We sell radio-controlled toys to families and want one craft that hovers over floors, runs on calm water and flies as a quadcopter, with a camera in the bow.
The handset, the video headset and the USB charger are existing goods and stay as they are.

1. Volume: 50,000 craft a year.
2. Cost: no more than US$15 ex works for the craft with its battery, without handset, headset and charger.
3. Modes: floor, water and air. One button on the handset changes between driving and flying within a second. Nobody touches the craft.
4. Size: it fits a box insert of 200 x 140 x 80 mm (length, width, height) in every mode.
5. Mass: no more than 100 g ready to fly.
6. Running time: 12 minutes of mixed use on a charge.
7. Lift: it must still climb when the battery has sunk to 3.4 V.
8. Battery: one 3.7 V lithium cell with a BT3.0 plug, to suit our charger. It is charged outside the craft.
9. Stopping: an adult can cut all power by hand, without tools, with a force of no more than 20 N.
10. Water: the electronics stay dry in normal running on fresh water. If the craft is swamped, it still floats.
11. Camera: 120 degrees and 600 lines, live to our 5.8 GHz headset at 25 mW. Control is at 2.4 GHz.
12. Knocks: the blade tips are guarded from the side all round. Running into furniture, or a child forcing a moving part by hand, must not strip a drive.

# The design

**What three surfaces ask of one craft**

Flight sets the mass. Four motors, the cell, servo, camera, video transmitter and plugs weigh about 45 g as bought. I aim at 80 g in all, which leaves 35 g for mouldings, board and wire. The floor asks little: 0.79 N over about 130 cm² of air cushion is 60 Pa. Water asks for buoyancy that can't leak away.

**Four fans, two of which change job**

Flight needs four lifting fans. The floor needs air pressed under the hull and a push from behind.

A fifth fan for the push would leave the other four fixed. But its 5 g motor, with a propeller and a guard, outweighs the 3.7 g servo that tilting needs, and is idle in flight. One fan alone can't steer either. Rear fans fixed at a slant would push well, but the craft could then hover only with its bow, and the camera, more than 10° up.

So the front pair blows down through the hull in both modes, and the rear pair tilts. Raised, its axes lean 33° forward, and sin 33° = 0.54 of its thrust drives the craft. A difference between the two steers. Lowered by 29°, it is parallel to the front pair.

Both rear fans sit in one frame with one servo. A servo for each fan would cost another 3.7 g and another purchase.

**Fans and motors**

All four propellers are 42 mm across with four blades, pressed straight onto brushed coreless motors of 8.5 x 20 mm. Brushless motors would last longer, but each needs a three-phase controller. A brushed one needs a MOSFET and a diode, and the US$15 decides it.

The propeller needs 1.6 mN m at about 30,000 rpm. At 53,000 rpm without load the motor gives 0.67 mN m per ampere, so 1.9 mN m at 2.9 A, before its own friction. I estimate 35 gf of lift per fan at 3.7 V and 31 gf at 3.4 V, still to be tested. The ideal power for 35 gf through this disc is 3.5 W, against 5 W at the shaft. The motor's own sleeves are the bearings.

Each can snaps into a moulded cup under two catches. A catch 0.8 mm thick at its root and 5.15 mm long bends 0.45 mm, a strain of 1.5 x 0.8 x 0.45 / 5.15² = 2.0%. It does so once, at assembly.

**A tilt drive that can be knocked**

In flight, full rear thrust tries to lift the frame off its lower stop: 0.69 N at 33.7 mm is 23 N mm, less about 5 N mm for the frame's weight. A rigid rod from the servo would hold this, but would pass every knock to plastic gears.

I use a link of 0.9 mm spring wire with two coils, at about 1.2 N/mm. The 4.5 mm horn brings the frame to its stop at 30° from its middle, then runs on almost to dead centre. In flight that stretches the link by 2.8 mm: 3.4 N on a 9 mm lever holds the frame with 30 N mm. With the frame raised it squeezes the link by 1.8 mm, which leaves about 18 N mm, but there the thrust itself presses the frame onto its stop. So near dead centre the gears carry almost none of it.

Moving the frame against full thrust takes at most 2.65 N x 4.5 mm = 12 N mm at the horn. The servo gives 40.

The link turns a crank on an acetal rocker. The rocker joins both legs through two keyed acetal pins, which turn in the walls of closed wells in the shell. The well's front wall stops the raised frame and a sill stops the level one, so the servo never sets the angle.

**A hull that can't fill**

A hollow PP hull with 0.6 mm skins, about 330 cm² in all, would weigh 18 g and let the craft sink once holed. Expanded polypropylene at 50 g/L gives about 100 cm³ for 5 g. Swamped, it lifts 100 g against the craft's 80.

It is steam moulded from 1.5 mm beads, which ask for about 3 mm in most walls. The cushion's roof slopes down toward the stern, where most of the weight sits afloat.

**One shell, one direction of opening**

The ABS shell carries the ducts, front motor cups, wells and screw bosses in a 0.6 mm wall. At 50,000 a year injection moulding pays for itself, and one large moulding saves joints and screws. The front fans lean 4° forward, so everything inside is set square to them and the mould opens along their axes. One slide forms the bow and one the transom. The pivot bearings are arches open below, so they need no slides.

ABS takes the glue for hull, servo and camera. The rear frame is PP, which bends in a knock. The tray and the pack's case are PP too. The two halves of the case are alike, so one mould makes both.

**Power that pulls out**

The pack slides through a silicone seal in the transom and stands out about 9 mm as a grip. Pushing it home connects the plug. Pulling it back is the stop, which saves a waterproof switch. Detent, plug and seal should let go at about 15 N, an estimate.

The 650 mAh cell can give 26 A, of which its protection board passes 15 A. At a mean of 12 W it lasts 0.65 Ah x 3.7 V / 12 W = 0.2 h.

**Wires past a moving joint**

Front motor leads run along a spoke and over the foam throat. Rear leads run down the hollow legs, past the pivot with some slack, and through the well's floor, where a foam block closes the hole. The wells drain through the transom. The video transmitter lies on a thermal pad under the control board.

**Assembly and repair**

Motors snap in first. The rear frame goes into its wells, then rocker, pins and foam blocks. Camera, lamp, pack seal, board and plugs follow, then servo, link and tray. Electronics and tilt drive are tested before the hull is glued on. Propellers and pack come last and can be replaced at home. The board can't be reached without cutting the hull free, which I accept for a dry joint without screws.

**Check against the brief**

1. Volume: met; moulds, dies and bought parts suit 50,000 a year. At a minute a shot, even the 100,000 pack halves take one mould only 1,670 hours.
2. Cost: not costed. Brushed motors, one servo, a single shell moulding and like pack halves serve it. The parts list has to be priced before release.
3. Mode change within a second: to be tested.
4. Size: met. It is 167 x 126 x 70 mm with the frame raised, and 177 mm long in flight, within 200 x 140 x 80.
5. Mass: not shown yet; to be weighed. The 80 g is my aim. Bought parts take 45 g of the 100, and mouldings, board and wire have to be summed against the other 55.
6. Running time: 12 minutes at the mean draw, with nothing in reserve; to be tested. Hovering alone, at 7 A, gives under 6. The cell must grow unless the mix of modes, still to be agreed with the buyer, draws clearly less than 12 W.
7. Climb at 3.4 V: to be tested. The centre of mass lies ahead of the fans' middle, so each front fan carries 23 gf of its 31, a reserve of 1.35. At the full 100 g it would carry about 29, too near 31, so the mass must stay close to 80 g or move aft.
8. Battery and plug: met, with one 3.7 V lithium cell and a BT3.0 plug in a pack that comes out to charge.
9. Stopping force: about 15 N; to be tested.
10. Water: floating when swamped is met by calculation, even at 100 g: the foam displaces about that much, and the other parts add their own volume. Dryness is to be tested: I estimate a draught of 11.3 mm at the transom, and the hull's lowest edge there is at 13.7, so waves will reach the seal. If it leaks, it needs a tighter squeeze on the pack, still within the 20 N.
11. Camera and radio: met by the ratings of the bought camera and video transmitter: 120° and 600 lines, 5.8 GHz and 25 mW. The 2.4 GHz receiver sits on the control board; its range is to be tested.
12. Tips guarded from the side: met, since all four run below the rims of their rings, by about 0.7 mm in front and 1 mm at the rear. Knocks: to be tested. The link protects the gears, but the rear rings are thin, and I expect more than about 8 N on an aft edge to leave a lasting bend. Their 0.9 mm wall must be thickened, unless a knock at full speed works out below that.

design.py (build123d, millimetres) builds the pieces and their assembly, and ends with product, the parts list, where each made piece names the folder of its shop programs. Its other words: bodies: what moves as one, the first standing still; joins: how the copies of a body hold; joints: a tree, each at 0 in the pose drawn; stops: copies that meet at the end of a range; loops: pins that close a linkage; cables: drawn only; order: each copy with the way it comes from, and how far; show: about six seconds of the product at work; yearly: how many are made in a year; spec: the ratings, loads, sizes and flows of such a product; drives: what moves each axis; tools: tool points with their payload; balances: it walks, flies, swims or balances; tolerances: datums, sizes and fits that matter, by piece. Part 1 of 2:

FILE: design.py
from functools import cache
from math import asin, atan2, cos, degrees, hypot, radians, sin, tan

from build123d import *


# The bow points to -y and the craft's left side to +x. Hull and outer skin are sized from the floor;
# shell, tray and all that they carry are sized square to the front fans, from the middle of the hull's top.
WALL, RIB = 0.6, 0.8
TRAY_WALL, PACK_WALL = 0.7, 0.75
DRAFT = 0.6
SLOPE = tan(radians(DRAFT))
HULL_H = 15
TRIM = 4  # the front fans lean forward by this angle
BODY = Location((0, 0, HULL_H), (TRIM, 0, 0))
FLOOR = BODY.inverse()
SIDES = (1, -1)

# Hull
HULL_SHOULDER, HULL_STERN = (61, -48), (62.8, 67.5)
HULL_RADII = (22, 13.5, 17)  # stem, shoulder, stern
HULL_WAIST = 8.5
# z, inset of the sides, y of the stem, crown of each bow arc
HULL_ROWS = [(0, 3.4, -70.3, 6.9), (1.2, 1.6, -72.3, 6.6), (3.2, 0.6, -74.7, 5.9), (5.8, 0.2, -77.2, 4.8), (HULL_WAIST, 0, -78.8, 3.8),
             (10.8, 0.3, -78.7, 3.6), (12.8, 1.1, -77.9, 3.5), (14.3, 2.5, -76.5, 3.3), (HULL_H, 4.3, -74.6, 3)]
FOAM_DENSITY = 0.05  # g/cm3: expanded polypropylene in fine beads of 1.5, which fuse in thin walls
FLOOR_T, THROAT_WALL, FOAM_DRAFT = 3.6, 3.2, 1.2
# The cushion's roof falls toward the stern, which carries most of the weight afloat
CUSHION_DEPTH, CUSHION_FALL, CUSHION_LEDGE = 4.1, 2.7, 6.2
CUSHION_ROOF = Plane((0, 0, CUSHION_DEPTH), x_dir=(1, 0, 0), z_dir=(0, sin(radians(CUSHION_FALL)), cos(radians(CUSHION_FALL))))
# The shell's skirt stands on a ledge all round the tub, and each duct enters its throat; glue fills the three laps
SKIRT_H, THROAT_LAP, TUB_LEDGE = 3.5, 3, 0.7
GLUE_GAP = (0.05, 0.3)  # at the foot and at the mouth of a lap
SKIRT_BOTTOM = HULL_H - SKIRT_H

# Shell walls at their foot, and how they lean
STEM_Y, STEM_RAKE, BOW_CROWN = -72.6, 23, 0.8
SHOULDER, SHOULDER_RAKE = (53.4, -46.4), 19
STERN, TRANSOM_RAKE, SIDE_RAKE = (57.6, 55.5), 6, 2
SHELL_RADII, SHELL_BLUNTING = (9, 7.5, 13), (0, 0.25, 0)  # stem, shoulder, stern, and how each grows with height
BROW_R = 1.2
# Deck sections: y, z on the keel line, z at the foot and the top of the step, inner (x, z) and outer (x, z) edge of the shoulder
STEP_X = (28.5, 32)
FORE_DECK = [(-76, 36.3, 33.1, 32.7, (44.5, 31.3), (50.4, 29)),
             (-20, 38.2, 38, 38, (44.5, 37.9), (51.9, 35)),
             (16, 40.3, 40.3, 42, (44.5, 42.3), (52.8, 38.7))]
AFT_DECK = [FORE_DECK[-1],
            (27, 38.6, 38.6, 40.4, (45.3, 40.6), (53.6, 36)),
            (38, 36.2, 36.2, 37.2, (47, 37.2), (55, 31.9)),
            (49, 33.3, 33.3, 33.3, (49, 32.8), (57.3, 27.3)),
            (60, 30, 30, 29.6, (51, 28), (59.5, 22.5))]
SHOULDER_CROWN, SHOULDER_BEVEL = 0.45, 62  # a steep bevel frames the top of each flank
BROW = [(0, -58, 37.1), (0, -64, 34.3), (46.5, -43.5, 32.2)]  # three points of the chamfer over the bow
# Sunk field in each flank: y, x of the field, height of its sill
FLANK_ROWS = [(-38, 54, 15.7), (-35.5, 52.7, 15.9), (32, 54.6, 27.5), (36, 57.6, 27.5)]
# Sunk panel in each cheek, with its three bars
CHEEK_DEPTH = (1.1, 0.2)  # at the stem and at the shoulder
CHEEK_TOP, CHEEK_END = 31.2, 45.5
CHEEK_EDGE = [(7.6, -68.9, 15), (12.3, -60.2, 31.2), (13.5, -58.9, 31.2)]  # three points of the bevel beside the nose
BAR_FROM, BAR_TO = (14.8, 8.4), (42.7, 9.7)  # (x, z), square to the front fans
BAR_COUNT, BAR_PITCH, BAR_W, BAR_PROUD = 3, 2.9, 0.8, 0.7
# Panel with fine grooves on the aft deck
PANEL_X, PANEL_Y, PANEL_Z = (14, 19), (33, 51), (37.95, 32.9)
GROOVE_Y, GROOVE_PITCH, GROOVE_COUNT, GROOVE_L, GROOVE_W = 37, 2, 6, 24, 0.9
# Nose boss and camera
NOSE_Z, NOSE_Y, NOSE_BACK, NOSE_D, NOSE_BLEND = 15.9, -65, -63, 14.2, 0.5
LENS_D, LENS_Y, LENS_L = 11.2, -67, 5
GLASS_D = 9.4
CAMERA_W, CAMERA_H, CAMERA_L = 14, 12, 11.5

# Front fans
FAN_X, FAN_Y, LIP_Z = 26.2, -18.3, 25.3
DUCT_R, DUCT_H, LIP_W, LIP_STEP = 21.8, 10.7, 1.4, (0.7, 0.9)
FRONT_DROP = 6.6  # from the lip to the motor's face
FRONT_SPOKES = 45
NOTCH_W, NOTCH_H = 1.8, 0.9  # a motor's leads fill it, and foam closes it
THROAT_TOP = LIP_Z - DUCT_H + THROAT_LAP
# Coreless motor 8520, its cup and spokes: z = 0 is the motor's face
MOTOR_D, MOTOR_L, MOTOR_NOSE, SHAFT_D, SHAFT_L = 8.5, 20, 3, 1, 5
CUP_BORE, CUP_D, CUP_TOP, CUP_COLLAR, CUP_FOOT, STRAP_W = 8.44, 10.6, -0.4, -9.4, 3.6, 4.6
GRIP_D, GRIP_COUNT, GRIP_W, CUP_DRAFT = 8.4, 2, 1, 0.8  # two ribs steady the can, at 0.4% of strain in the collar
# Two arms, slit out of the collar, snap their lips over the can's face
CATCH_ANGLE, CATCH_W, CATCH_SLIT, CATCH_ROOT, CATCH_LIP, CATCH_TOP = 57, 1.8, 1, -5, 0.45, 1.3
CATCH_LEAD, CATCH_MOUTH, CATCH_ROOM = 30, 0.1, 0.15  # the lead-in's angle, its reach beyond the can, and the room under the lip
SPOKE_COUNT, SPOKE_W, SPOKE_H, SPOKE_CREST, SPOKE_ROOT, SPOKE_TIP = 4, 1.3, 2.2, 0.5, -0.6, 2
SPOKE_BLEND = (2.5, 1.3)  # each spoke widens into its ring: over this length, by this much
FORK_R, FORK_GAP, FORK_L = 11, 1.8, 2.8  # the prongs that hold the leads
# Propeller: z = 0 is the rim of its hub
HUB_D, HUB_H, HUB_DOME, HUB_LIFT = 9.4, 6.5, 1.1, 1.6
HUB_WALL, HUB_BOSS, HUB_BORE = 0.8, 2.8, 0.96
HUB_BORE_BAND = [-0.04, 0.02]  # under and over: the widest bore still grips the shaft
PROP_R, BLADE_COUNT, BLADE_T, BLADE_CAMBER = 21, 4, 0.7, 0.06
# Blade sections: radius, leading edge (y, z), trailing edge (y, z)
BLADE_ROWS = [(3.2, (2.6, 5.2), (-2.2, 0.6)), (6, (4.8, 5.2), (-3.2, 0.7)), (10, (5.2, 5), (-3.7, 1)),
              (15, (3.6, 4.6), (-3.9, 1.7)), (21.5, (0.3, 4), (-4.4, 2.6))]

# Rear frame, sized from its pivot and square to its fans
TILT = 29  # raised, to drive; it swings level with the front fans to fly
PIVOT_Y, PIVOT_Z = 43, 13.5
PIVOT = Pos(0, PIVOT_Y, PIVOT_Z)
FRAME = BODY * PIVOT * Rot(TILT, 0, 0)
RING_X, RING_Y, RING_Z = 28.8, 33.7, 8.9
RING_R, RING_H, RING_WALL, BEAD_W, BEAD_H = 22.45, 7, 0.9, 0.6, 0.9
REAR_DROP = 6.9
BRIDGE_AFT, BRIDGE_Y, BRIDGE_T, BRIDGE_R, BRIDGE_H = 2, 5.8, 1.1, 14, 6
LEG_X, LEG_KINK, LEG_SPLAY, LEG_CHEEK, LEG_RISE = (22, 28.5), 3.3, 1.6, 1.4, 6  # the leg's face passes the pivot at LEG_RISE
LEG_MIDDLE = sum(LEG_X) / 2
LEG_TOP = RING_Y - RING_R - 1.2  # y at which the leg's face meets the ring
LEG_LEAN = atan2(RING_Z, LEG_TOP) - asin(LEG_RISE / hypot(RING_Z, LEG_TOP))
KNUCKLE_R, KNUCKLE_SLOT, KNUCKLE_SINK, CHIN_Z = 3.4, 1.6, 0.85, 2.2  # it is sunk on both sides to clear the bearings
DRUM_R, DRUM_ANGLES = 7.7, (10, -12, -34)  # behind the pivot each leg is a drum, which fills its well as it swings
LEG_FOOT = (9.7, 0.65)  # (y, z) of the end of the sole, which lies on the well's sill when the frame is level
GUSSET_T, GUSSET_Z, GUSSET_KNEE = 2, 0.2, 21  # under the spoke that meets the leg
# Each leg stands in a closed well, sized from the pivot, which drains through the transom; raised, the leg meets its front wall
WELL_Y, WELL_GAP, WELL_FLOOR, WELL_FALL, SILL_Z = (-3.6, DRUM_R + 0.3), 0.25, -3.75, 9, -1
WELL_X = (LEG_X[0] - WELL_GAP, LEG_X[1] + WELL_GAP)
# The motor's plug passes a hole in the well's floor, which a block of closed-cell foam then fills, squeezed by 29% across
PORT_W, PORT_Y, PORT_BOTTOM, LEG_SEAL = 3, (-3, 4.6), -7.6, (4.2, 8.9, 3)
# A keyed pin is pressed through each leg into the rocker, and turns in both walls of the well, packed with grease
BEARING_D, BEARING_T, BEARING_PLAY, END_PLAY = (3.5, 4.5), 1.25, 0.15, 0.15  # inboard, outboard
KEY_AF, KEY_L = (2.6, 3.4), 4.5  # across the flats in the rocker and in the leg
KEY_PRESS = (0.04, 0.1)  # the soft leg grips the pin and keeps it in; the rocker lies captive between the two pins
PIN_HEAD = (5.6, 0.8)
PIN_X, ROCKER_X = WELL_X[1] + BEARING_T + END_PLAY, WELL_X[0] - BEARING_T - END_PLAY
ROCKER_D, ROCKER_WAIST, ROCKER_BORE = 5, 4.4, 2.5

# Tilt drive: a horn of half the crank's radius brings the frame to each stop, 30 deg from its middle. It then runs on to dead centre
CRANK_R, CRANK_BOSS, CRANK_T, HORN_R = 9, 1.8, 1.8, 4.5
CRANK_AFT, CRANK_DOWN = CRANK_R * sin(radians(TILT / 2)), CRANK_R * cos(radians(TILT / 2))
CRANK_TURN = 90 - TILT / 2  # the crank hangs straight down at half its swing
HORN_ANGLE = degrees(asin(CRANK_AFT / HORN_R))
LINK_L, LINK_D, LINK_BEND, LINK_LEG, LINK_X, LINK_HOLE = 16, 0.9, 1.5, 4, 15.3, 1
COIL_R, COIL_DROP, COIL_TURNS, COIL_PITCH = 2.5, 7, 2.25, 1  # 1.2 N/mm, and 1100 MPa with the frame forced through its whole swing
LINK_Z = PIVOT_Z - CRANK_DOWN
SERVO_X, SERVO_Y, SERVO_Z = LINK_X + LINK_BEND + 0.1, PIVOT_Y - LINK_L, LINK_Z + HORN_R * cos(radians(HORN_ANGLE))
# Micro servo of the 3.7 g class, measured from the face of its horn along its axis
SERVO_L, SERVO_W, SERVO_AXIS, SERVO_EARS, EAR_T = 20, 8.4, 4.5, 27, 1
HORN_T, SERVO_COLLAR, SERVO_TOP, SERVO_EAR, SERVO_BASE = 1.2, 3.5, 6, 9, 21
SERVO_ENDS = (SERVO_Y + SERVO_AXIS - SERVO_L, SERVO_Y + SERVO_AXIS)

# Control board, hung under the deck with its sockets below it
BOARD_W, BOARD_L, BOARD_R, BOARD_T, BOARD_Y, BOARD_Z = 40, 26, 2, 0.8, 21, 15.5
BOARD_HOLES, BOARD_HOLE_D = [(6, 10.3), (-6, 10.3), (16.2, -10.3), (-16.2, -10.3)], 1.6
SUPPLY_HOLES, SUPPLY_HOLE_D = [(10.3, 10.9), (12.9, 10.9)], 1.2  # minus, plus
AERIAL_HOLE, AERIAL_HOLE_D = (-16.2, 10.8), 0.6
AERIAL_D, RADIO_AERIAL_L, VIDEO_AERIAL_L = 0.55, 31, 13  # quarter waves of 2.4 and 5.8 GHz
# The video transmitter lies on a thermal pad under the board, whose copper spreads its heat: size, y, and its three pins
VIDEO_SIZE, VIDEO_Y, VIDEO_PINS = (14, 12, 3), 2.2, [(x, -3.3) for x in (4, 5.25, 6.5)]
# Sockets, each by x and y of its mouth and the way it faces. Molex Pico-Lock 2.0 for the motors: width, depth, height, and the plug's width
MOTOR_SOCKETS = {"front left": (8.4, -BOARD_L / 2, 180), "front right": (-8.4, -BOARD_L / 2, 180),
                 "rear left": (BOARD_W / 2, 4, -90), "rear right": (-BOARD_W / 2, 4, 90)}
MOTOR_SOCKET, MOTOR_PLUG_W, MOTOR_PLUG_OUT, MOTOR_SOCKET_IN = (7.95, 7.6, 2), 6.6, 2.2, 0.3  # and how far it lies inside the edge
# Molex PicoBlade 53048 and 51021, 1.25 pitch, for the rest; the last number is the poles
SOCKETS = {"camera": (0, -BOARD_L / 2, 180, 3), "servo": (BOARD_W / 2, -4.6, -90, 3), "lamp": (-BOARD_W / 2, -4.6, 90, 2)}
POLE_PITCH, POLE_D, POLE_BACK, SOCKET_H, PLUG_OUT, PLUG_GRIP = 1.25, 0.5, 4.45, 3.5, 1.5, 0.04
LAMP_X, LAMP_Z, LAMP_D, LAMP_LEADS = -39, 25, 3, 5  # the status lamp in the transom, from the floor

# Battery pack: a cell 802540 in two like halves, sized from the tip of its snout. It slides in through the transom and stands out as a grip;
# pushing it home switches on, and pulling it back switches off
CELL_W, CELL_L, CELL_T = 25, 42, 8
CELL_PAD, CELL_SWELL = (14, 28, 1.2), 0.8  # the pad is squeezed to the room left for swelling
PACK_Y, PACK_Z, PACK_R = 15.5, 2, 1.6
SNOUT_W, SNOUT_L = 17, 5.2
PACK_W, PACK_L, PACK_H = CELL_W + 0.6 + 2 * PACK_WALL, SNOUT_L + CELL_L + 0.4 + 2 * PACK_WALL, CELL_T + CELL_SWELL + 2 * PACK_WALL
DETENT_Y, DETENT_DEPTH, DETENT_T = 2.6, 0.6, 1.2  # a groove in each side of the snout; arms, plug and seal together let go at about 15 N
PEG_X, PEG_D, PEG_L = 6.3, 1.2, 1.2
DIRECTOR_H, DIRECTOR_TIP, DIRECTOR_ANGLE = 0.4, 0.05, 60  # the seam's energy director, drawn as moulded: the weld melts it flat
RIDGE_COUNT, RIDGE_PITCH, RIDGE_PROUD = 3, 2.2, 0.6
SUPPLY_SIZE, SUPPLY_NOSE, SUPPLY_PLUG_L = (8, 7, 4), (6.4, 2.6, 4), 3.2  # BT3.0 socket, and the nose and body of its plug
SUPPLY_GROOVE, SUPPLY_BARB = (2.2, 0.9, 0.5), (4.4, 6.4, 0.4)  # from the socket's back: its groove (y, width, depth), the tray's barb (y, y, reach)
# The pack's seal in the transom, given as z from the transom's face and width beyond the window
WINDOW_GAP = 1
SEAL_OUTSIDE = [(-1.9, -0.1), (-1.1, 0.6), (-0.75, 0.6), (-WALL - 0.02, 0.1), (0, 0.1)]  # lead-in, bead, and a neck that is tight in the window
SEAL_BORE = [(-1.9, -0.75), (-0.4, -WINDOW_GAP - 0.2), (0, -WINDOW_GAP - 0.2), (0.9, -0.5)]  # its crest is squeezed by 23%
SEAL_FLANGE = 0.8

# Self-tapping screws hold board and tray; the two long ones pass through both
SCREW_D, SCREW_L, LONG_SCREW_L, HEAD_D, HEAD_H = 1.4, 4, 5, 2.7, 1.15
FORE_TOWERS = [(x, BOARD_Y + y, BOARD_Z) for x, y in BOARD_HOLES[2:]]
AFT_TOWERS = [(side * 16.2, 50.3, 7.5) for side in SIDES]  # z: where tower and boss meet
TOWER_BORE, BOSS_D = 3.2, 2.9
# Tray: a channel for the pack, with its floor's windows (x0, x1, y0, y1)
BAY_X, BAY_FLOOR, BAY_ROOF = PACK_W / 2 + 0.15, PACK_Z - PACK_H / 2 - 0.1, PACK_Z + PACK_H / 2 + 0.15
BAY_FRONT, BAY_STOP, BAY_END = PACK_Y - SUPPLY_SIZE[1] - 0.25, PACK_Y + SNOUT_L - 0.05, 52
BAY_FRONT_T = 1.2  # the front wall takes the push and pull of plug and detent to the fore towers
BAY_LIP = (2.8, 22.5, 27)  # a lip over each side of the pack: its reach, and from y to y
TRAY_WINDOWS = [(2.5, BAY_X - 0.1, 21.8, 33), (2.5, BAY_X - 0.1, 35.5, 48.5), (6, 10.9, BAY_FRONT, 20)]


def across(y):
    """A sketch plane across the craft at y, with x and z as its axes."""
    return Plane.XZ.offset(-y)


def both_sides(shape):
    return [shape, shape.mirror(Plane.YZ)]


def through(points, up, side=1):
    """The plane through three points on one side of the craft, facing along up."""
    a, b, c = (Vector(side * x, y, z) for x, y, z in points)
    normal = (b - a).cross(c - a)
    return Plane(a, z_dir=normal if normal.dot(Vector(up)) > 0 else -normal)


def turned(points):
    """A solid of revolution about z, from its (r, z) outline."""
    with BuildPart() as solid:
        with BuildSketch(Plane.XZ):
            Polygon(*points, align=None)
        revolve(axis=Axis.Z)
    return solid.part


def rib(x0, x1, y0, y1, tip, root):
    """A rib of this size at its tip, which thickens toward its root by the draft."""
    with BuildPart() as solid:
        for z, grow in ((tip, 0), (root, 2 * abs(root - tip) * SLOPE)):
            with BuildSketch(Plane.XY.offset(z)):
                with Locations(((x0 + x1) / 2, (y0 + y1) / 2)):
                    Rectangle(abs(x1 - x0) + grow, abs(y1 - y0) + grow)
        loft()
    return solid.part


# ---------------------------------------------------------------- outer skin

def outline(z, stem, shoulder, stern, radii, crown):
    """The plan of hull and shell at height z: a pointed bow of two arcs, straight sides and a square stern."""
    with BuildSketch(Plane.XY.offset(z)) as plan:
        with BuildLine():
            SagittaArc((0, stem), shoulder, -crown)
            Polyline(shoulder, stern, (-stern[0], stern[1]), (-shoulder[0], shoulder[1]))
            SagittaArc((-shoulder[0], shoulder[1]), (0, stem), -crown)
        make_face()
        for y, radius in zip((stem, shoulder[1], stern[1]), radii):
            fillet([v for v in plan.vertices() if abs(v.Y - y) < 1e-4], radius)
    return plan.sketch


def hull_plan(z, inset, stem, crown):
    shoulder = (HULL_SHOULDER[0] - inset, HULL_SHOULDER[1] + 0.5 * inset)
    return outline(z, stem, shoulder, (HULL_STERN[0] - inset, HULL_STERN[1] - inset), [r - inset / 2 for r in HULL_RADII], crown)


def shell_plan(z, inset=0, sunk=False):
    """The shell's walls at height z, inset all round; sunk sets the bow back to the floor of the cheek panels."""
    def lean(rake):
        return (z - HULL_H) * tan(radians(rake)) + inset / cos(radians(rake))
    side = lean(SIDE_RAKE)
    stem = STEM_Y + lean(STEM_RAKE) + 0.13 * inset + sunk * CHEEK_DEPTH[0]
    shoulder = SHOULDER[1] + lean(SHOULDER_RAKE) - 0.4 * inset + sunk * CHEEK_DEPTH[1]
    radii = [r + grow * (z - HULL_H) - inset for r, grow in zip(SHELL_RADII, SHELL_BLUNTING)]
    return outline(z, stem, (SHOULDER[0] - side, shoulder), (STERN[0] - side, STERN[1] - lean(TRANSOM_RAKE)), radii, BOW_CROWN)


def skirt_plan(z, inset):
    """The outline of the shell's foot, carried down to z along the axes of the front fans."""
    return Pos(0, (HULL_H - z) * tan(radians(TRIM)), z - HULL_H) * shell_plan(HULL_H, inset - (HULL_H - z) * SLOPE)


@cache
def walls(inset=0, sunk=False):
    with BuildPart() as body:
        loft([skirt_plan(SKIRT_BOTTOM - inset, inset), *[shell_plan(z, inset, sunk) for z in (HULL_H, HULL_H + 30)]], ruled=True)
    return body.part


def transom(x, z):
    """A place on the transom, with z pointing aft out of it."""
    return Location((x, STERN[1] - (z - HULL_H) * tan(radians(TRANSOM_RAKE)), z), (TRANSOM_RAKE - 90, 0, 0))


def deck_section(row, inset):
    y, keel, foot, top, inner, outer = row
    drop = 1.04 * inset
    inner, outer = (inner[0] - 0.2 * inset, inner[1] - drop), (outer[0] - 0.5 * inset, outer[1] - drop)
    step = [(x + 0.25 * inset, z - drop) for x, z in zip(STEP_X, (foot, top))]
    skirt = (outer[0] + 7, outer[1] - 7 * tan(radians(SHOULDER_BEVEL)))
    half = [(0, keel - drop), *step, inner, outer, skirt, (skirt[0], 5)]
    corners = [Vector(x, y, z) for x, z in half] + [Vector(-x, y, z) for x, z in half[:0:-1]]
    edges = []
    for a, b in zip(corners, corners[1:] + corners[:1]):
        if {abs(a.X), abs(b.X)} == {inner[0], outer[0]}:  # the shoulder is crowned
            edges.append(Edge.make_three_point_arc(a, (a + b) / 2 + Vector(0, 0, SHOULDER_CROWN), b))
        else:
            edges.append(Edge.make_line(a, b))
    return Face(Wire(edges))


@cache
def deck(inset=0):
    """All that lies under the deck and the shoulders."""
    with BuildPart() as body:
        loft([deck_section(row, inset) for row in FORE_DECK], ruled=True)
        loft([deck_section(row, inset) for row in AFT_DECK])
    return body.part


def flank_field(inset):
    with BuildPart() as field:
        for y, x, sill in FLANK_ROWS:
            foot = SHOULDER[0] + (STERN[0] - SHOULDER[0]) * (y - SHOULDER[1]) / (STERN[1] - SHOULDER[1])
            edge = [(x - 0.5, 46), (x, sill), (max(foot, x) + 0.15, HULL_H + 0.4)]
            with BuildSketch(across(y + (0.6 if y > 0 else -0.2) * inset)):
                Polygon(*[(u - inset, z - 0.1 * inset) for u, z in edge], (65, HULL_H + 0.2), (65, 46), align=None)
        loft(ruled=True)
    return field.part


@cache
def skin(inset=0):
    """The shell's plain body; with an inset, the room inside it."""
    with BuildPart() as body:
        add(walls(inset, inset > 0))
        add(deck(inset), mode=Mode.INTERSECT)
        for side in SIDES:
            split(bisect_by=through(BROW, (0, 0, 1), side).offset(-inset), keep=Keep.BOTTOM)
        if not inset:
            rim = [e for face in body.faces() if 0 < face.normal_at().Z < 0.45 for e in face.edges() if min((e @ t).Z for t in (0, 1)) > 25]
            fillet([e for e in rim if e.center().Y < FLANK_ROWS[1][0]], BROW_R)
        add(both_sides(flank_field(inset)), mode=Mode.SUBTRACT)
    return body.part


def cheek_panel():
    with BuildPart() as panel:
        with Locations((0, -80, HULL_H + 0.1)):
            Box(CHEEK_END, 45, CHEEK_TOP - HULL_H + 1, align=Align.MIN)
        split(bisect_by=through(CHEEK_EDGE, (1, 0, 0)))
        add(walls(0, True), mode=Mode.SUBTRACT)
        extrude(shell_plan(CHEEK_TOP), 6, both=True, mode=Mode.SUBTRACT)
    return panel.part


def cheek_bars():
    """Straight ribs on the floor of the left cheek panel, with sloping flanks."""
    floor = FLOOR * walls(0, True)
    with BuildPart() as bars:
        for k in range(BAR_COUNT):
            (a, out_a), (b, out_b) = [floor.find_intersection_points(Axis((x, -80, z + k * BAR_PITCH), (0, 1, 0)))[0] for x, z in (BAR_FROM, BAR_TO)]
            with BuildSketch(Plane((a + b) / 2, x_dir=b - a, z_dir=(b - a).cross(out_a + out_b).cross(b - a)).offset(BAR_PROUD)):
                SlotOverall((b - a).length - 0.4, BAR_W)
            extrude(amount=-BAR_PROUD - 0.2, taper=-32)
    return bars.part


def aft_panel():
    """A flat panel that rises out of the curve of the deck toward its front edge."""
    (x0, x1), (y0, y1), (z0, z1) = PANEL_X, PANEL_Y, PANEL_Z
    face = Plane((0, y0, z0), x_dir=(1, 0, 0), z_dir=(0, z0 - z1, y1 - y0))
    with BuildPart() as panel:
        with BuildSketch(face):
            Polygon((-x0, 0), (x0, 0), (x1, y1 - y0), (-x1, y1 - y0), align=None)
        extrude(amount=-1.2, taper=-40)
        with BuildSketch(face):
            with Locations(*[(0, GROOVE_Y - y0 + k * GROOVE_PITCH) for k in range(GROOVE_COUNT)]):
                Rectangle(GROOVE_L, GROOVE_W)
        extrude(amount=-0.15, taper=30, mode=Mode.SUBTRACT)
    return panel.part


@cache
def shell_outside():
    with BuildPart() as body:
        add(skin())
        add(both_sides(cheek_panel()), mode=Mode.SUBTRACT)
        add(aft_panel())
    return body.part


# ---------------------------------------------------------------- motor mounts

GRIPS = PolarLocations((GRIP_D + GRIP_W) / 2, GRIP_COUNT, 90).locations
CATCHES = PolarLocations(0, 2, CATCH_ANGLE).locations


def cup_bore():
    """The seat of the 8.5 x 20 can: a lead-in, a drafted bore, a ledge to stop on and room for the leads."""
    r, floor = CUP_BORE / 2, -MOTOR_L - CUP_FOOT + 1
    mouth = r + (MOTOR_L + CUP_TOP) * tan(radians(CUP_DRAFT))
    return turned([(0, floor), (r - 2.2, floor), (r - 1, -MOTOR_L - 1.4), (r - 0.8, -MOTOR_L), (r, -MOTOR_L),
                   (mouth, CUP_TOP - 0.3), (mouth + 0.2, CUP_TOP), (0, CUP_TOP)])


def catch_slits():
    return [rib(MOTOR_D / 2 - 0.8, CUP_D / 2 + 0.2, side * CATCH_W / 2, side * (CATCH_W / 2 + CATCH_SLIT), CATCH_ROOT, CATCH_TOP + 0.3) for side in SIDES]


def under_catch():
    """The room under a lip, open down through the cup's window."""
    r = MOTOR_D / 2
    return rib(r - CATCH_LIP - 0.05, r + 0.15, -CATCH_W / 2 - 0.02, CATCH_W / 2 + 0.02, CATCH_ROOM, CUP_COLLAR - 0.5)


def catch():
    r, back = MOTOR_D / 2, CUP_D / 2 - 0.15
    crest = CATCH_TOP - (CATCH_LIP + CATCH_MOUTH) / tan(radians(CATCH_LEAD))
    with BuildPart() as arm:
        with BuildSketch(Plane.XZ):
            Polygon((r, CATCH_ROOT), (back, CATCH_ROOT), (back, CUP_TOP), (back - 0.05, CATCH_TOP), (r + CATCH_MOUTH, CATCH_TOP),
                    (r - CATCH_LIP, crest), (r - CATCH_LIP, 0), align=None)
        extrude(amount=CATCH_W / 2 + 0.1, both=True)
    return arm.part


def spoke_top(r, reach):
    return SPOKE_ROOT + (SPOKE_TIP - SPOKE_ROOT) * (r - CUP_D / 2) / (reach - CUP_D / 2)


@cache
def motor_mount(reach):
    """A collar with two catches, two ribbed straps and a stirrup, on spokes that reach to a ring; the leads leave toward -y."""
    bottom = -MOTOR_L - CUP_FOOT
    with BuildPart() as spoke:
        for r, width in ((CUP_D / 2 - 0.6, SPOKE_W), (reach - SPOKE_BLEND[0], SPOKE_W), (reach + 0.45, SPOKE_W + SPOKE_BLEND[1])):
            with BuildSketch(Plane.YZ.offset(r)):
                top = spoke_top(r, reach)
                half = [(width / 2 - 0.1, top - SPOKE_H), (width / 2, top - SPOKE_CREST), (width / 2 - 0.2, top)]
                Polygon(*half, *[(-y, z) for y, z in half[::-1]], align=None)
        loft(ruled=True)
    with BuildPart() as fork:
        x, top = FORK_GAP / 2, spoke_top(FORK_R, reach) - SPOKE_CREST / 2
        crotch = top - SPOKE_H + 0.45
        add(rib(-x - 1, x + 1, -FORK_R - 0.5, -FORK_R + 0.5, crotch - FORK_L, top))
        add(rib(-x, x, -FORK_R - 1, -FORK_R + 1, crotch, crotch - FORK_L - 1), mode=Mode.SUBTRACT)
    with BuildPart() as mount:
        add(turned([(0, bottom), (CUP_D / 2 - (CUP_TOP - bottom) * SLOPE, bottom), (CUP_D / 2, CUP_TOP), (0, CUP_TOP)]))
        fillet(mount.edges().filter_by(GeomType.CIRCLE).sort_by(Axis.Z)[0], 3)
        with BuildSketch(Plane.YZ):
            Polygon((STRAP_W / 2, bottom - 1), (CUP_D, bottom - 1), (CUP_D, CUP_COLLAR), (STRAP_W / 2 + 0.3, CUP_COLLAR), align=None)
            mirror(about=Plane.YZ)
        extrude(amount=CUP_D, both=True, mode=Mode.SUBTRACT)
        add(rib(-CUP_D / 2 - 0.6, CUP_D / 2 + 0.6, -0.45, 0.45, -MOTOR_L + 0.5, SPOKE_ROOT - 1))
        with PolarLocations(0, SPOKE_COUNT):
            add(spoke.part)
        add(fork.part)
        add(cup_bore(), mode=Mode.SUBTRACT)
        with Locations(*GRIPS):
            r = GRIP_W / 2
            add(turned([(0, CUP_COLLAR), (r, CUP_COLLAR), (r - 0.09, CUP_TOP - 1.5), (0.1, CUP_TOP - 0.5), (0, CUP_TOP - 0.5)]))
        with Locations(*CATCHES):
            add(catch())
            add([*catch_slits(), under_catch()], mode=Mode.SUBTRACT)
    return mount.part


# A front mount is turned so that its leads leave inboard and aft
FRONT_MOUNTS = [Location((side * FAN_X, FAN_Y, LIP_Z - FRONT_DROP), (0, 0, 180 + side * FRONT_SPOKES)) for side in SIDES]
REAR_MOUNTS = [Location((side * RING_X, RING_Y, RING_Z - REAR_DROP)) for side in SIDES]


# ---------------------------------------------------------------- hull

def throat_centre():
    """Where the left duct ends, from the floor."""
    return (BODY * Pos(FAN_X, FAN_Y, LIP_Z - DUCT_H)).position


def throat_mouth():
    """The tapered seat of a duct, square to the front fans."""
    foot, mouth = (DUCT_R + WALL + gap for gap in GLUE_GAP)
    return turned([(0, -THROAT_LAP - 0.2), (foot, -THROAT_LAP - 0.2), (mouth, 0), (mouth, 1), (0, 1)])


def make_hull():
    """A tub of expanded polypropylene, whose foam alone floats the craft when it is swamped."""
    throat, lean = throat_centre(), tan(radians(FOAM_DRAFT))
    throats = [(side * throat.X, throat.Y) for side in SIDES]
    bore, top, foot = DUCT_R + WALL - 0.1, throat.Z + THROAT_LAP + 2, 1
    with BuildPart() as tub:
        loft([Pos(0, 0, z - SKIRT_BOTTOM) * skirt_plan(SKIRT_BOTTOM, TUB_LEDGE + (SKIRT_BOTTOM - z) * lean) for z in (foot, SKIRT_BOTTOM + 1)])
        loft([skirt_plan(z, -gap) for z, gap in zip((SKIRT_BOTTOM, HULL_H + 0.1), GLUE_GAP)])
        split(bisect_by=CUSHION_ROOF.offset(FLOOR_T))
    with BuildPart() as risers:
        r = bore + THROAT_WALL + 0.1
        with Locations(*throats):
            add(turned([(0, foot), (r + (top - foot) * lean, foot), (r, top), (0, top)]))
        add(rib(-3, 3, throat.Y - 6, throat.Y + 6, top, foot))
        split(bisect_by=Plane(BODY).offset(THROAT_TOP), keep=Keep.BOTTOM)
    with BuildPart() as cushion:  # the air cushion's cavity, inside a ledge
        loft([hull_plan(z, inset, HULL_ROWS[0][2] + inset - 3, 5) for z, inset in ((-1, CUSHION_LEDGE - 0.1), (11, CUSHION_LEDGE + 0.2))], ruled=True)
        split(bisect_by=CUSHION_ROOF, keep=Keep.BOTTOM)
    with BuildPart() as hull:
        loft([hull_plan(*row) for row in HULL_ROWS])
        add(tub.part, mode=Mode.SUBTRACT)
        add(risers.part)
        add(cushion.part, mode=Mode.SUBTRACT)
        with Locations(*throats):
            add(turned([(0, foot), (bore + (throat.Z - foot) * lean, foot), (bore - 3 * lean, throat.Z + 3), (0, throat.Z + 3)]), mode=Mode.SUBTRACT)
        with Locations(*[BODY * Pos(side * FAN_X, FAN_Y, THROAT_TOP) for side in SIDES]):
            add(throat_mouth(), mode=Mode.SUBTRACT)
        x = PACK_W / 2 + WINDOW_GAP + SEAL_FLANGE + 0.5  # a trough under the pack's grip
        add(rib(-x, x, STERN[1] - 1, HULL_STERN[1], HULL_H - 1.3, HULL_H + 1), mode=Mode.SUBTRACT)
    return hull.part


# ---------------------------------------------------------------- shell

def screw_boss():
    """Its pilot hole, 0.8 of the thread and with a lead-in, is cored up to the deck."""
    r, pilot = BOSS_D / 2, 0.4 * SCREW_D
    return turned([(pilot + 0.2, 0), (r - 0.2, 0), (r, 0.3), (r + 14 * SLOPE, 14), (pilot - 12 * SLOPE, 14), (pilot + 2 * SLOPE, 0.2)])


def well_floor(down=0):
    return Plane((0, 0, WELL_FLOOR), x_dir=(1, 0, 0), z_dir=(0, sin(radians(WELL_FALL)), cos(radians(WELL_FALL)))).offset(-down)


def well_body(wall, end):
    """The left well from the pivot, out to the given wall and aft to y = end; it widens aft as the leg does."""
    (x0, x1), front = WELL_X, WELL_Y[0]
    wide = x1 + 0.8 * LEG_SPLAY
    with BuildPart() as body:
        for z in (-8, 8):
            grow = wall + (z - CHIN_Z) * SLOPE
            with BuildSketch(Plane.XY.offset(z)):
                Polygon((x0 - grow, front - grow), (x1 + grow, front - grow), (x1 + grow, LEG_KINK), (wide + grow, WELL_Y[1] - 0.5),
                        (wide + grow, end + grow), (x0 - grow, end + grow), align=None)
        loft(ruled=True)
        split(bisect_by=well_floor(wall))
    return body.part


def well_room():
    return well_body(0, WELL_Y[1])


def scupper():
    """It runs aft from the well's floor, under the sill."""
    with BuildPart() as way_out:
        for y, grow in ((WELL_Y[1] - 0.5, 0), (WELL_Y[1] + 12, 12.5 * SLOPE)):
            with BuildSketch(across(y)):
                with Locations((WELL_X[0] + 0.2 - grow, SILL_Z + grow)):
                    Rectangle(WELL_X[1] - WELL_X[0] + 0.8 + 2 * grow, 10, align=(Align.MIN, Align.MAX))
        loft()
        split(bisect_by=well_floor())
    return way_out.part


def arches():
    """Each bearing is an arch in the wall, open below, over a land that stands inside the wall: the mould's halves pass each other there."""
    ways = []
    for x, d, inward in zip(WELL_X, BEARING_D, (1, -1)):
        with BuildPart() as way_up:
            with BuildSketch(Plane.YZ.offset(x + 0.12 * inward)):
                Circle(d / 2)
                Polygon((-d / 2, 0), (-d / 2 - 9 * SLOPE, -9), (d / 2 + 9 * SLOPE, -9), (d / 2, 0), align=None)
            extrude(amount=-2 * inward)
        ways.append(way_up.part)
    return ways


def lands():
    with BuildPart() as both:
        for x, d, inward in zip(WELL_X, BEARING_D, (1, -1)):
            add(rib(x - 0.3 * inward, x + KNUCKLE_SINK * inward, -d / 2 - 0.7, d / 2 + 0.7, 0, -8))
            with BuildSketch(Plane.YZ.offset(x)):
                Circle(d / 2)
            extrude(amount=1.5, both=True, mode=Mode.SUBTRACT)
        split(bisect_by=well_floor(WALL / 2))
    return both.part


def port():
    """The hole for the motor's plug, with a notch for its leads."""
    top, foot = WELL_FLOOR + 1, PORT_BOTTOM - 0.5
    with BuildPart() as hole:
        add(rib(LEG_MIDDLE - PORT_W / 2, LEG_MIDDLE + PORT_W / 2, *PORT_Y, top, foot))
        add(rib(LEG_MIDDLE - NOTCH_W / 2, LEG_MIDDLE + NOTCH_W / 2, 0, PORT_Y[1] + NOTCH_H, top, foot))
    return hole.part


def well_block():
    """The left well before it is hollowed, with a boss for each bearing, a collar round the port, and the sill that the level leg lies on."""
    sole = [(y, z - 0.02) for y, z in (drum()[0], LEG_FOOT)]
    with BuildPart() as block:
        add(well_body(WALL + 0.05, WELL_Y[1] + 6))
        for x, d, inward in zip(WELL_X, BEARING_D, (1, -1)):
            add(rib(x, x - inward * (BEARING_T - 0.05), -d / 2 - 1, d / 2 + 1, -d / 2 - 0.8, 8))
        add(rib(LEG_MIDDLE - PORT_W / 2 - RIB, LEG_MIDDLE + PORT_W / 2 + RIB, PORT_Y[0] - RIB, PORT_Y[1] + NOTCH_H + RIB, PORT_BOTTOM, WELL_FLOOR))
        add(PIVOT.inverse() * FLOOR * skin(WALL / 2), mode=Mode.INTERSECT)
        with BuildSketch(Plane.YZ.offset(WELL_X[0] + 0.6)):
            Polygon((DRUM_R - 0.2, -0.1), (LEG_FOOT[0] + 0.4, -0.1), *sole[::-1], align=None)
        extrude(amount=WELL_X[1] - WELL_X[0] + 0.9)
    return block.part


def in_wells(*shapes):
    return [copy for shape in shapes for copy in both_sides(PIVOT * shape)]


def servo_cradle():
    """A wall at each end of the servo, notched for its ear, which is glued in, and stiffened by a flange."""
    ear, tip = SERVO_X + SERVO_EAR, SERVO_Z - 2.5
    with BuildPart() as cradle:
        for end, way in zip(SERVO_ENDS, (-1, 1)):
            y = end + way * 0.2
            add(rib(ear - 2.2, ear + 3.2, y, y + way * WALL, tip, 30))
            add(rib(ear + 1.6, ear + 1.6 + WALL, y + way * 0.4, y + way * 3.5, tip + 0.5, 30))
        with BuildSketch(across(0)):
            top = SERVO_Z + SERVO_W / 2
            Polygon((ear - 0.5, tip - 0.1), (ear + EAR_T + 0.5, tip - 0.1), (ear + EAR_T + 0.2, tip + 0.6), (ear + EAR_T + 0.1, top),
                    (ear - 0.1, top), (ear - 0.2, tip + 0.6), align=None)
        extrude(amount=-40, mode=Mode.SUBTRACT)
    return cradle.part


def shell_fittings():
    """Bosses and ribs under the deck"""
    with BuildPart() as fittings:
        with Locations(*AFT_TOWERS, *[(x, BOARD_Y + y, BOARD_Z + BOARD_T) for x, y in BOARD_HOLES]):
            add(screw_boss())
        add(servo_cradle())
        back = LENS_Y + CAMERA_L + 1
        add(both_sides(rib(CAMERA_W / 2 + 0.25, CAMERA_W / 2 + 0.25 + WALL, back - 4, back, NOSE_Z - 1, 30)))  # the camera's cradle
        with BuildSketch(across(NOSE_BACK)):  # the nose boss, carried on inside the wall
            with Locations((0, NOSE_Z)):
                Circle(NOSE_D / 2 - 0.6)
                Rectangle(NOSE_D - 1.2, 12, align=(Align.CENTER, Align.MIN))
        extrude(amount=9)
        add(FLOOR * skin(WALL / 2), mode=Mode.INTERSECT)
    return fittings.part


def duct_bore():
    waist = SPOKE_TIP - FRONT_DROP - SPOKE_CREST
    return turned([(0, -DUCT_H), (DUCT_R + 0.05, -DUCT_H), (DUCT_R - 0.02, waist), (DUCT_R + 0.05, -0.3), (DUCT_R + 0.3, 0), (DUCT_R + 0.3, 3), (0, 3)])


def lens_hole():
    with BuildPart() as hole:
        with BuildSketch(across(NOSE_BACK + 2)):
            with Locations((0, NOSE_Z)):
                Circle(LENS_D / 2 + 0.05)
        extrude(amount=14, taper=-DRAFT)
    return hole.part


def window_plan(z, beyond):
    grow = WINDOW_GAP + beyond
    with BuildSketch(Plane.XY.offset(z)) as plan:
        RectangleRounded(PACK_W + 2 * grow, PACK_H + 2 * grow, PACK_R + grow)
    return plan.sketch


def transom_holes():
    """The window for the pack, the lamp's hole and the two scuppers."""
    lamp = (FLOOR * transom(LAMP_X, LAMP_Z)).position
    with BuildPart() as holes:
        extrude(Location((0, STERN[1] - 2.5, PACK_Z), (-90, 0, 0)) * window_plan(0, 0), amount=12)
        with BuildSketch(across(lamp.Y - 2)):
            with Locations((lamp.X, lamp.Z)):
                Circle(LAMP_D / 2 + 0.05)
        extrude(amount=-12)
    return [*holes.solids(), *in_wells(scupper())]


def make_shell():
    lips = [(side * FAN_X, FAN_Y, LIP_Z) for side in SIDES]
    with BuildPart() as shell:
        add(FLOOR * shell_outside())
        with BuildSketch(across(NOSE_Y)):
            with Locations((0, NOSE_Z)):
                Circle(NOSE_D / 2)
        extrude(amount=-6, taper=-3)
        fillet([e for e in shell.edges(Select.NEW) if e.geom_type == GeomType.BSPLINE], NOSE_BLEND)
        add(both_sides(cheek_bars()))
        with Locations(*lips):
            r, (out, down) = DUCT_R + LIP_W, LIP_STEP
            add(turned([(0, -6), (r + out + 0.2, -6), (r + out, -down - 0.2), (r + 0.1, -down + 0.1), (r, -0.25), (r - 0.25, 0), (0, 0)]))
        add(FLOOR * skin(WALL), mode=Mode.SUBTRACT)
        add([shell_fittings(), *in_wells(well_block())])
        add([lens_hole(), *transom_holes(), *in_wells(well_room())], mode=Mode.SUBTRACT)
        add(in_wells(lands()))
        add(in_wells(*arches(), port()), mode=Mode.SUBTRACT)
        with Locations(*lips):
            add(turned([(0, -DUCT_H), (DUCT_R + WALL, -DUCT_H), (DUCT_R + WALL + 0.16, -0.4), (0, -0.4)]))
            add(duct_bore(), mode=Mode.SUBTRACT)
        with Locations(*FRONT_MOUNTS):
            add(motor_mount(DUCT_R))
            top = THROAT_TOP + NOTCH_H - LIP_Z + FRONT_DROP
            add(rib(-NOTCH_W / 2, NOTCH_W / 2, -DUCT_R - 2, -DUCT_R + 1, top - 0.1, top - 5), mode=Mode.SUBTRACT)
    return shell.part


# ---------------------------------------------------------------- tray and battery pack

def tower_bore(top):
    r, foot = TOWER_BORE / 2, BAY_FLOOR - 2
    return turned([(0, foot - top), (r + (top - foot) * SLOPE, foot - top), (r, -TRAY_WALL), (0, -TRAY_WALL)])


def under_lips():
    """The room under the lips over the pack and the barbs over the socket, open down through the floor."""
    (reach, y0, y1), (start, end, barb), (w, _, h) = BAY_LIP, SUPPLY_BARB, SUPPLY_SIZE
    return [*both_sides(rib(BAY_X - reach - 0.3, BAY_X + 0.11, y0 - 0.1, y1 + 0.1, BAY_ROOF, BAY_FLOOR - 2)),
            *both_sides(rib(w / 2 - barb - 0.8, w / 2 + 0.11, BAY_FRONT + start - 0.1, BAY_FRONT + end + 0.1, PACK_Z + h / 2 + 0.03, BAY_FLOOR - 2))]


def detent_arm():
    """It stands free of the floor. Its barb has a lead-in of 30 deg and holds by a flank of 60."""
    x, y, foot = SNOUT_W / 2 + 0.1, PACK_Y + DETENT_Y, BAY_FLOOR - TRAY_WALL
    barb = [(x, y - DETENT_DEPTH * tan(radians(30)) - 0.1), (x - DETENT_DEPTH, y - 0.1), (x - DETENT_DEPTH, y + 0.15), (x + 0.25, y + 1.6)]
    with BuildPart() as arm:
        with BuildSketch(Plane.XY.offset(foot)):
            Polygon((x + DETENT_T, BAY_FRONT - 0.3), (x + DETENT_T, y + 1.6), *barb[::-1], (x, BAY_FRONT - 0.3), align=None)
        extrude(amount=PACK_Z + 1 - foot, taper=DRAFT)
    return arm.part

def make_tray():
    t, root, side_x = TRAY_WALL, BAY_FLOOR - TRAY_WALL / 2, (BAY_X + 0.1, BAY_X + 0.15 + TRAY_WALL)
    low, high, (reach, *lip_y) = PACK_Z + 1, BAY_ROOF + TRAY_WALL, BAY_LIP
    with BuildPart() as tray:
        with BuildSketch(Plane.XY.offset(BAY_FLOOR - t)):
            with Locations((0, BAY_FRONT - BAY_FRONT_T - 0.3)):
                Rectangle(2 * side_x[1] + 0.6, BAY_END - BAY_FRONT + BAY_FRONT_T + 0.5, align=(Align.CENTER, Align.MIN))
            for x0, x1, y0, y1 in TRAY_WINDOWS:
                with Locations(*[(side * (x0 + x1) / 2, (y0 + y1) / 2) for side in SIDES]):
                    RectangleRounded(x1 - x0, y1 - y0, 1, mode=Mode.SUBTRACT)
        extrude(amount=t)
        # the side walls, with their lips; the left one runs high and keeps the link in its holes, which its top edge leads home
        add(both_sides(rib(*side_x, BAY_FRONT + 2, BAY_END - 1, low - 1.5, root)))
        add(both_sides(rib(*side_x, BAY_STOP - t, lip_y[1] + 0.5, high, root)))
        add(rib(*side_x, lip_y[1], PIVOT_Y + CRANK_AFT + 1.5, high - 1.5, root))
        with BuildSketch(across(lip_y[0])):
            Polygon((BAY_X - reach, BAY_ROOF), (BAY_X + 0.3, BAY_ROOF), (BAY_X + 0.3, high), (BAY_X - reach, high), align=None)
            mirror(about=Plane.YZ)
        extrude(amount=lip_y[0] - lip_y[1])
        # the stops for the pack's shoulders, the front wall with the detent's arms, and the socket's pocket
        w, _, h = SUPPLY_SIZE
        add(both_sides(rib(SNOUT_W / 2 + 2.5, side_x[0] + 0.3, BAY_STOP - t - 0.1, BAY_STOP - 0.1, high - 2, root)))
        add(both_sides(rib(2.4, side_x[1], BAY_FRONT - BAY_FRONT_T - 0.1, BAY_FRONT - 0.1, low + 0.5, root)))
        add(both_sides(rib(*side_x, BAY_FRONT - t, FORE_TOWERS[0][1], low + 0.5, root)))  # a web ties each end of that wall to its tower
        add(both_sides(detent_arm()))
        (groove_y, groove_w, depth), (start, end, barb), top = SUPPLY_GROOVE, SUPPLY_BARB, PACK_Z + h / 2
        add(both_sides(rib(w / 2 + 0.1, w / 2 + 0.15 + t, BAY_FRONT - 0.4, BAY_FRONT + end + 0.3, top + 1, root)))
        y = BAY_FRONT + groove_y
        add(both_sides(rib(w / 2 - depth + 0.1, w / 2 + 0.5, y - groove_w / 2 + 0.1, y + groove_w / 2 - 0.1, top - 0.5, root)))
        add(rib(-w / 2 - 0.4, w / 2 + 0.4, y - t / 2 + 0.05, y + t / 2 - 0.05, PACK_Z - h / 2, root))
        with BuildSketch(across(BAY_FRONT + start)):
            Polygon((w / 2 - barb, top), (w / 2 + 0.3, top), (w / 2 + 0.3, top + 1), (w / 2 + 0.1, top + 1), (w / 2 - barb, top + 0.3), align=None)
            mirror(about=Plane.YZ)
        extrude(amount=start - end)
        add(under_lips(), mode=Mode.SUBTRACT)
        # screw towers; each aft one has a cup that centres the shell's boss
        r = TOWER_BORE / 2 + t
        for x, y, z in FORE_TOWERS + AFT_TOWERS:
            foot, cup = BAY_FLOOR - t - z, [(r, 0.7), (BOSS_D / 2 + 0.3, 0.7), (BOSS_D / 2 + 0.1, 0)] if z < BOARD_Z else [(r, 0)]
            with Locations((x, y, z)):
                add(turned([(0, foot), (r - foot * SLOPE, foot), *cup, (0, 0)]))
                add(tower_bore(z), mode=Mode.SUBTRACT)
                Cylinder(SCREW_D / 2 + 0.1, 3, mode=Mode.SUBTRACT)
    return tray.part


def pack_body(inset):
    """The upper half of the pack, or with an inset the room in it."""
    def block(width, y0, y1):
        with BuildPart() as part:
            with BuildSketch(Plane.XY.offset(-inset)):
                with Locations((0, (y0 + y1) / 2)):
                    RectangleRounded(width - 2 * inset, y1 - y0 - 2 * inset, PACK_R - inset + 0.2)
            extrude(amount=PACK_H / 2, taper=DRAFT)
        return part.part
    x = SNOUT_W / 2 - inset
    with BuildPart() as body:
        add(block(PACK_W, SNOUT_L, PACK_L))
        fillet(body.faces().sort_by(Axis.Z)[-1].edges(), PACK_R - inset)
        with BuildSketch(Plane.XY.offset(-inset)):
            flank = DETENT_DEPTH * tan(radians(30))
            groove = [(x, DETENT_Y - 0.15 - flank), (x - DETENT_DEPTH, DETENT_Y - 0.15), (x - DETENT_DEPTH, DETENT_Y + 0.3), (x, DETENT_Y + 1.5)]
            half = [(x - DETENT_DEPTH, inset), (x - DETENT_DEPTH, SNOUT_L + 2)] if inset else [(x - 0.7, 0), (x, 1.2), *groove, (x, SNOUT_L + 2)]
            Polygon(*half, *[(-u, v) for u, v in half[::-1]], align=None)
        extrude(amount=PACK_H / 2 - PACK_R, taper=DRAFT)
    return body.part


def director():
    """A ridge along the left side of the seam, from the middle of the grip to the plug's notch; the other half brings the right one."""
    t, foot = PACK_WALL / 2, DIRECTOR_TIP / 2 + DIRECTOR_H * tan(radians(DIRECTOR_ANGLE / 2))
    snout, side, corner = SNOUT_W / 2 - DETENT_DEPTH - t, PACK_W / 2 - t, PACK_R + 0.2 - t
    with BuildPart() as ridge:
        with BuildLine() as path:
            FilletPolyline((0, PACK_L - t), (side, PACK_L - t), (side, SNOUT_L + t), (snout, SNOUT_L + t), (snout, t), (SUPPLY_NOSE[0] / 2 + t, t),
                           radius=(corner, corner, corner, t))
        with BuildSketch(Plane.YZ):
            with Locations((PACK_L - t, 0)):
                Polygon((-foot, 0), (-DIRECTOR_TIP / 2, -DIRECTOR_H), (DIRECTOR_TIP / 2, -DIRECTOR_H), (foot, 0), align=None)
        sweep(path=path.wire())
    return ridge.part


def make_pack_half():
    """Turned over, it mates with itself, peg in hole; the seam is welded all round by ultrasound and shuts the plug in."""
    roof, (nose_w, nose_h, _) = PACK_H / 2 - PACK_R - PACK_WALL / 2, SUPPLY_NOSE
    with BuildPart() as half:
        add(pack_body(0))
        for k in range(RIDGE_COUNT):
            y = PACK_L - PACK_R - 0.6 - k * RIDGE_PITCH
            add(rib(-PACK_W / 2 - RIDGE_PROUD, PACK_W / 2 + RIDGE_PROUD, y - RIB / 2, y + RIB / 2, PACK_H / 2 - PACK_R, 0))
        add(pack_body(PACK_WALL), mode=Mode.SUBTRACT)
        with Locations(*[(side * PEG_X, DETENT_Y) for side in SIDES]):
            add(turned([(0, 0), (PEG_D + 0.1, 0), (PEG_D + 0.15, roof), (0, roof)]))
        with Locations((PEG_X, DETENT_Y)):
            add(turned([(0, -PEG_L), (PEG_D / 2 - 0.25, -PEG_L), (PEG_D / 2 - 0.03, 0.3 - PEG_L), (PEG_D / 2 - 0.03, 0.1), (0, 0.1)]))
        with Locations((-PEG_X, DETENT_Y)):
            add(turned([(0, 0), (PEG_D / 2 + 0.2, 0), (PEG_D / 2, 0.2), (PEG_D / 2, roof - PACK_WALL), (0, roof - PACK_WALL)]), mode=Mode.SUBTRACT)
        back = PACK_WALL + SUPPLY_PLUG_L + 0.1
        add(both_sides(rib(2.5, PEG_X, back, back + PACK_WALL, 0.2, roof)))
        add(rib(-nose_w / 2 - 0.03, nose_w / 2 + 0.03, -1, 1, nose_h / 2 + 0.03, -1), mode=Mode.SUBTRACT)
        add(director())
    return half.part


def make_cell_pad():
    """Drawn free."""
    with BuildPart() as pad:
        Box(*CELL_PAD, align=(Align.CENTER, Align.CENTER, Align.MIN))
    return pad.part


def make_pack_seal():
    """Silicone, 50 Shore A, drawn free; z = 0 is the transom's face."""
    with BuildPart() as seal:
        loft([window_plan(*row) for row in SEAL_OUTSIDE], ruled=True)
        extrude(window_plan(0, SEAL_FLANGE), amount=SEAL_BORE[-1][0])
        loft([window_plan(*row) for row in SEAL_BORE], ruled=True, mode=Mode.SUBTRACT)
    return seal.part


# ---------------------------------------------------------------- rear frame and its drive

def raised(y, z):
    """The point of the frame that stands at (y, z) from the pivot when the frame is raised."""
    return tuple(Vector(y, z).rotate(Axis.Z, -TILT))[:2]


def leg_face(inset=0):
    """The top of a leg from the side: its toe, the flat that meets the well's front wall, and where it meets the ring."""
    front, lean = WELL_Y[0] + 0.03 + inset, LEG_LEAN + radians(TILT)
    brow = (LEG_RISE - inset + front * sin(lean)) / cos(lean)
    return [(inset - KNUCKLE_R, 0), raised(inset - KNUCKLE_R, 0), raised(front, CHIN_Z), raised(front, brow), (LEG_TOP, RING_Z - inset / cos(LEG_LEAN))]


def drum():
    """(y, z) from the pivot: the top, the middle and the bottom of the drum's arc."""
    return [(DRUM_R * cos(radians(a)), DRUM_R * sin(radians(a))) for a in DRUM_ANGLES]


def leg_plan(inset=0):
    x0, x1 = LEG_X[0] + inset, LEG_X[1] - inset
    with BuildSketch() as plan:
        Polygon((x0, -8), (x1, -8), (x1, LEG_KINK), (x1 + LEG_SPLAY, LEG_TOP), (x1 + LEG_SPLAY, 14),
                (x0 + LEG_SPLAY, 14), (x0 + LEG_SPLAY, LEG_TOP), (x0, LEG_KINK), align=None)
    return plan.sketch


def key_section(k, less=0):
    """A square with its corners turned off: 0 is the rocker's key, 1 the leg's."""
    with BuildSketch() as key:
        Circle((BEARING_D[k] - BEARING_PLAY - less) / 2)
        Rectangle(KEY_AF[k] - less, KEY_AF[k] - less, mode=Mode.INTERSECT)
    return key.sketch


def keyway(k, mouth, depth):
    """The hole that a key is pressed into, from its chamfered mouth at x inward; it lies square to the crank."""
    with BuildPart() as hole:
        extrude(Plane.YZ.offset(mouth + 0.2) * key_section(k, KEY_PRESS[k]), amount=-depth - 0.2)
        extrude(Plane.YZ.offset(mouth - 0.3) * key_section(k, KEY_PRESS[k]), amount=0.5, taper=-35)
    return hole.part


def leg_keyway():
    return Rot(CRANK_TURN, 0, 0) * keyway(1, LEG_X[1] - KNUCKLE_SINK, LEG_X[1] - LEG_X[0] - 2 * KNUCKLE_SINK + 0.5)


def leg():
    """The left leg: a channel for the leads, open below, with a knuckle round the pivot."""
    toe, instep, chin, brow, top = leg_face()
    rim, r = RING_Z - RING_H + 0.1, KNUCKLE_R
    with BuildPart() as channel:
        with BuildSketch(Plane.YZ):
            inside = leg_face(1.2)
            Polygon((-8, inside[3][1]), *inside[3:], (LEG_TOP + 0.3, rim - 0.3), (14, rim - 0.3), (14, -8), (-8, -8), align=None)
        extrude(amount=40)
        loft([Pos(0, 0, z) * leg_plan(LEG_CHEEK - (RING_Z - z) * SLOPE) for z in (RING_Z, -8)], ruled=True, mode=Mode.INTERSECT)
        add([rib(LEG_MIDDLE + side * KNUCKLE_SLOT / 2, LEG_MIDDLE + side * 4, -9, r + 0.6, -9, RING_Z) for side in SIDES], mode=Mode.SUBTRACT)
    with BuildPart() as sinks:
        for x, out in zip(LEG_X, (-1, 1)):
            with BuildSketch(Plane((x - out * KNUCKLE_SINK, 0, 0), x_dir=(0, 1, 0), z_dir=(1, 0, -out * 1.2 * SLOPE))) as arch:
                Polygon((-8, -8), (r + 0.1, -8), (r - 0.1, r - 0.1), (-8, r - 0.1), align=None)
                fillet(arch.vertices().sort_by_distance((r, r, 0))[0], r - 0.3)
            extrude(amount=2, dir=(out, 0, 0))
    with BuildPart() as part:
        with BuildSketch(Plane.YZ):
            with BuildLine():
                Polyline(instep, chin, brow, top, (13.5, RING_Z), (13.5, rim), (LEG_TOP + 0.3, rim), LEG_FOOT, drum()[0])
                ThreePointArc(*drum())
                Line(drum()[2], (0, -r))
                ThreePointArc((0, -r), toe, instep)
            make_face()
        extrude(amount=40)
        loft([Pos(0, 0, z) * leg_plan((RING_Z - z) * SLOPE) for z in (RING_Z + 1, -7)], ruled=True, mode=Mode.INTERSECT)
        add([channel.part, sinks.part, leg_keyway()], mode=Mode.SUBTRACT)
    return part.part


def ring():
    """z = 0 is the intake edge, which carries a bead."""
    r, waist = RING_R + RING_WALL, SPOKE_TIP - REAR_DROP - SPOKE_CREST
    with BuildPart() as part:
        with BuildSketch(Plane.XZ) as section:
            Polygon((RING_R + 0.1, 0), (RING_R, waist), (RING_R + 0.03, -RING_H), (r - 0.1, -RING_H), (r, -BEAD_H - 0.4),
                    (r + BEAD_W, -BEAD_H), (r + BEAD_W - 0.05, 0), align=None)
            fillet(section.vertices().group_by(Axis.Y)[-1], 0.45)
        revolve(axis=Axis.Z)
    return part.part


def bridges():
    top, y = RING_Z - 0.3, RING_Y + BRIDGE_AFT
    with BuildPart() as part:
        with Locations((0, y, top - BRIDGE_H / 2)):
            Box(19, 2 * BRIDGE_Y + 11, BRIDGE_H)
            with Locations(*[(0, side * (BRIDGE_Y + BRIDGE_T + BRIDGE_R)) for side in SIDES]):
                Cone(BRIDGE_R + BRIDGE_H * SLOPE, BRIDGE_R, BRIDGE_H, mode=Mode.SUBTRACT)
        add(rib(-10, 10, y - BRIDGE_Y, y + BRIDGE_Y, top, top - BRIDGE_H), mode=Mode.SUBTRACT)
    return part.part


def gusset():
    """It carries the left leg's outer cheek on under the spoke."""
    def spoke(y, down=SPOKE_CREST / 2):
        return y, RING_Z - REAR_DROP + spoke_top(RING_Y - y, RING_R) - down
    ring_y, cup_y = RING_Y - RING_R - 0.3, RING_Y - CUP_D / 2 + 0.4
    with BuildPart() as part:
        with BuildSketch(Plane.YZ):
            Polygon(LEG_FOOT, (12, GUSSET_Z), (GUSSET_KNEE, GUSSET_Z), spoke(cup_y, SPOKE_H + 0.1), spoke(cup_y), spoke(ring_y),
                    (ring_y, RING_Z - 0.7), (LEG_FOOT[0] - 0.2, RING_Z - 0.9), align=None)
        extrude(amount=40)
        add(rib(RING_X - GUSSET_T / 2, RING_X + GUSSET_T / 2, 0, RING_Y, 0, RING_Z), mode=Mode.INTERSECT)
    return part.part


def make_rear_frame():
    with BuildPart() as frame:
        add([*both_sides(leg()), bridges()])
        with Locations(*[(side * RING_X, RING_Y, RING_Z) for side in SIDES]):
            Cylinder(RING_R + 0.7, 30, mode=Mode.SUBTRACT)
            add(ring())
        with Locations(*REAR_MOUNTS):
            add(motor_mount(RING_R))
        add(both_sides(gusset()))
    return frame.part


def make_leg_seal():
    """Drawn free. It is pushed into the port beside the leads, and shuts them in their notch."""
    with BuildPart() as seal:
        Box(*LEG_SEAL, align=(Align.CENTER, Align.CENTER, Align.MIN))
    return seal.part


def pin_core():
    return Location((PIN_X + PIN_HEAD[1], 0, 0), (0, 90, 0)) * turned([(0, -6), (0.8, -6), (0.9, 0), (0, 0)])
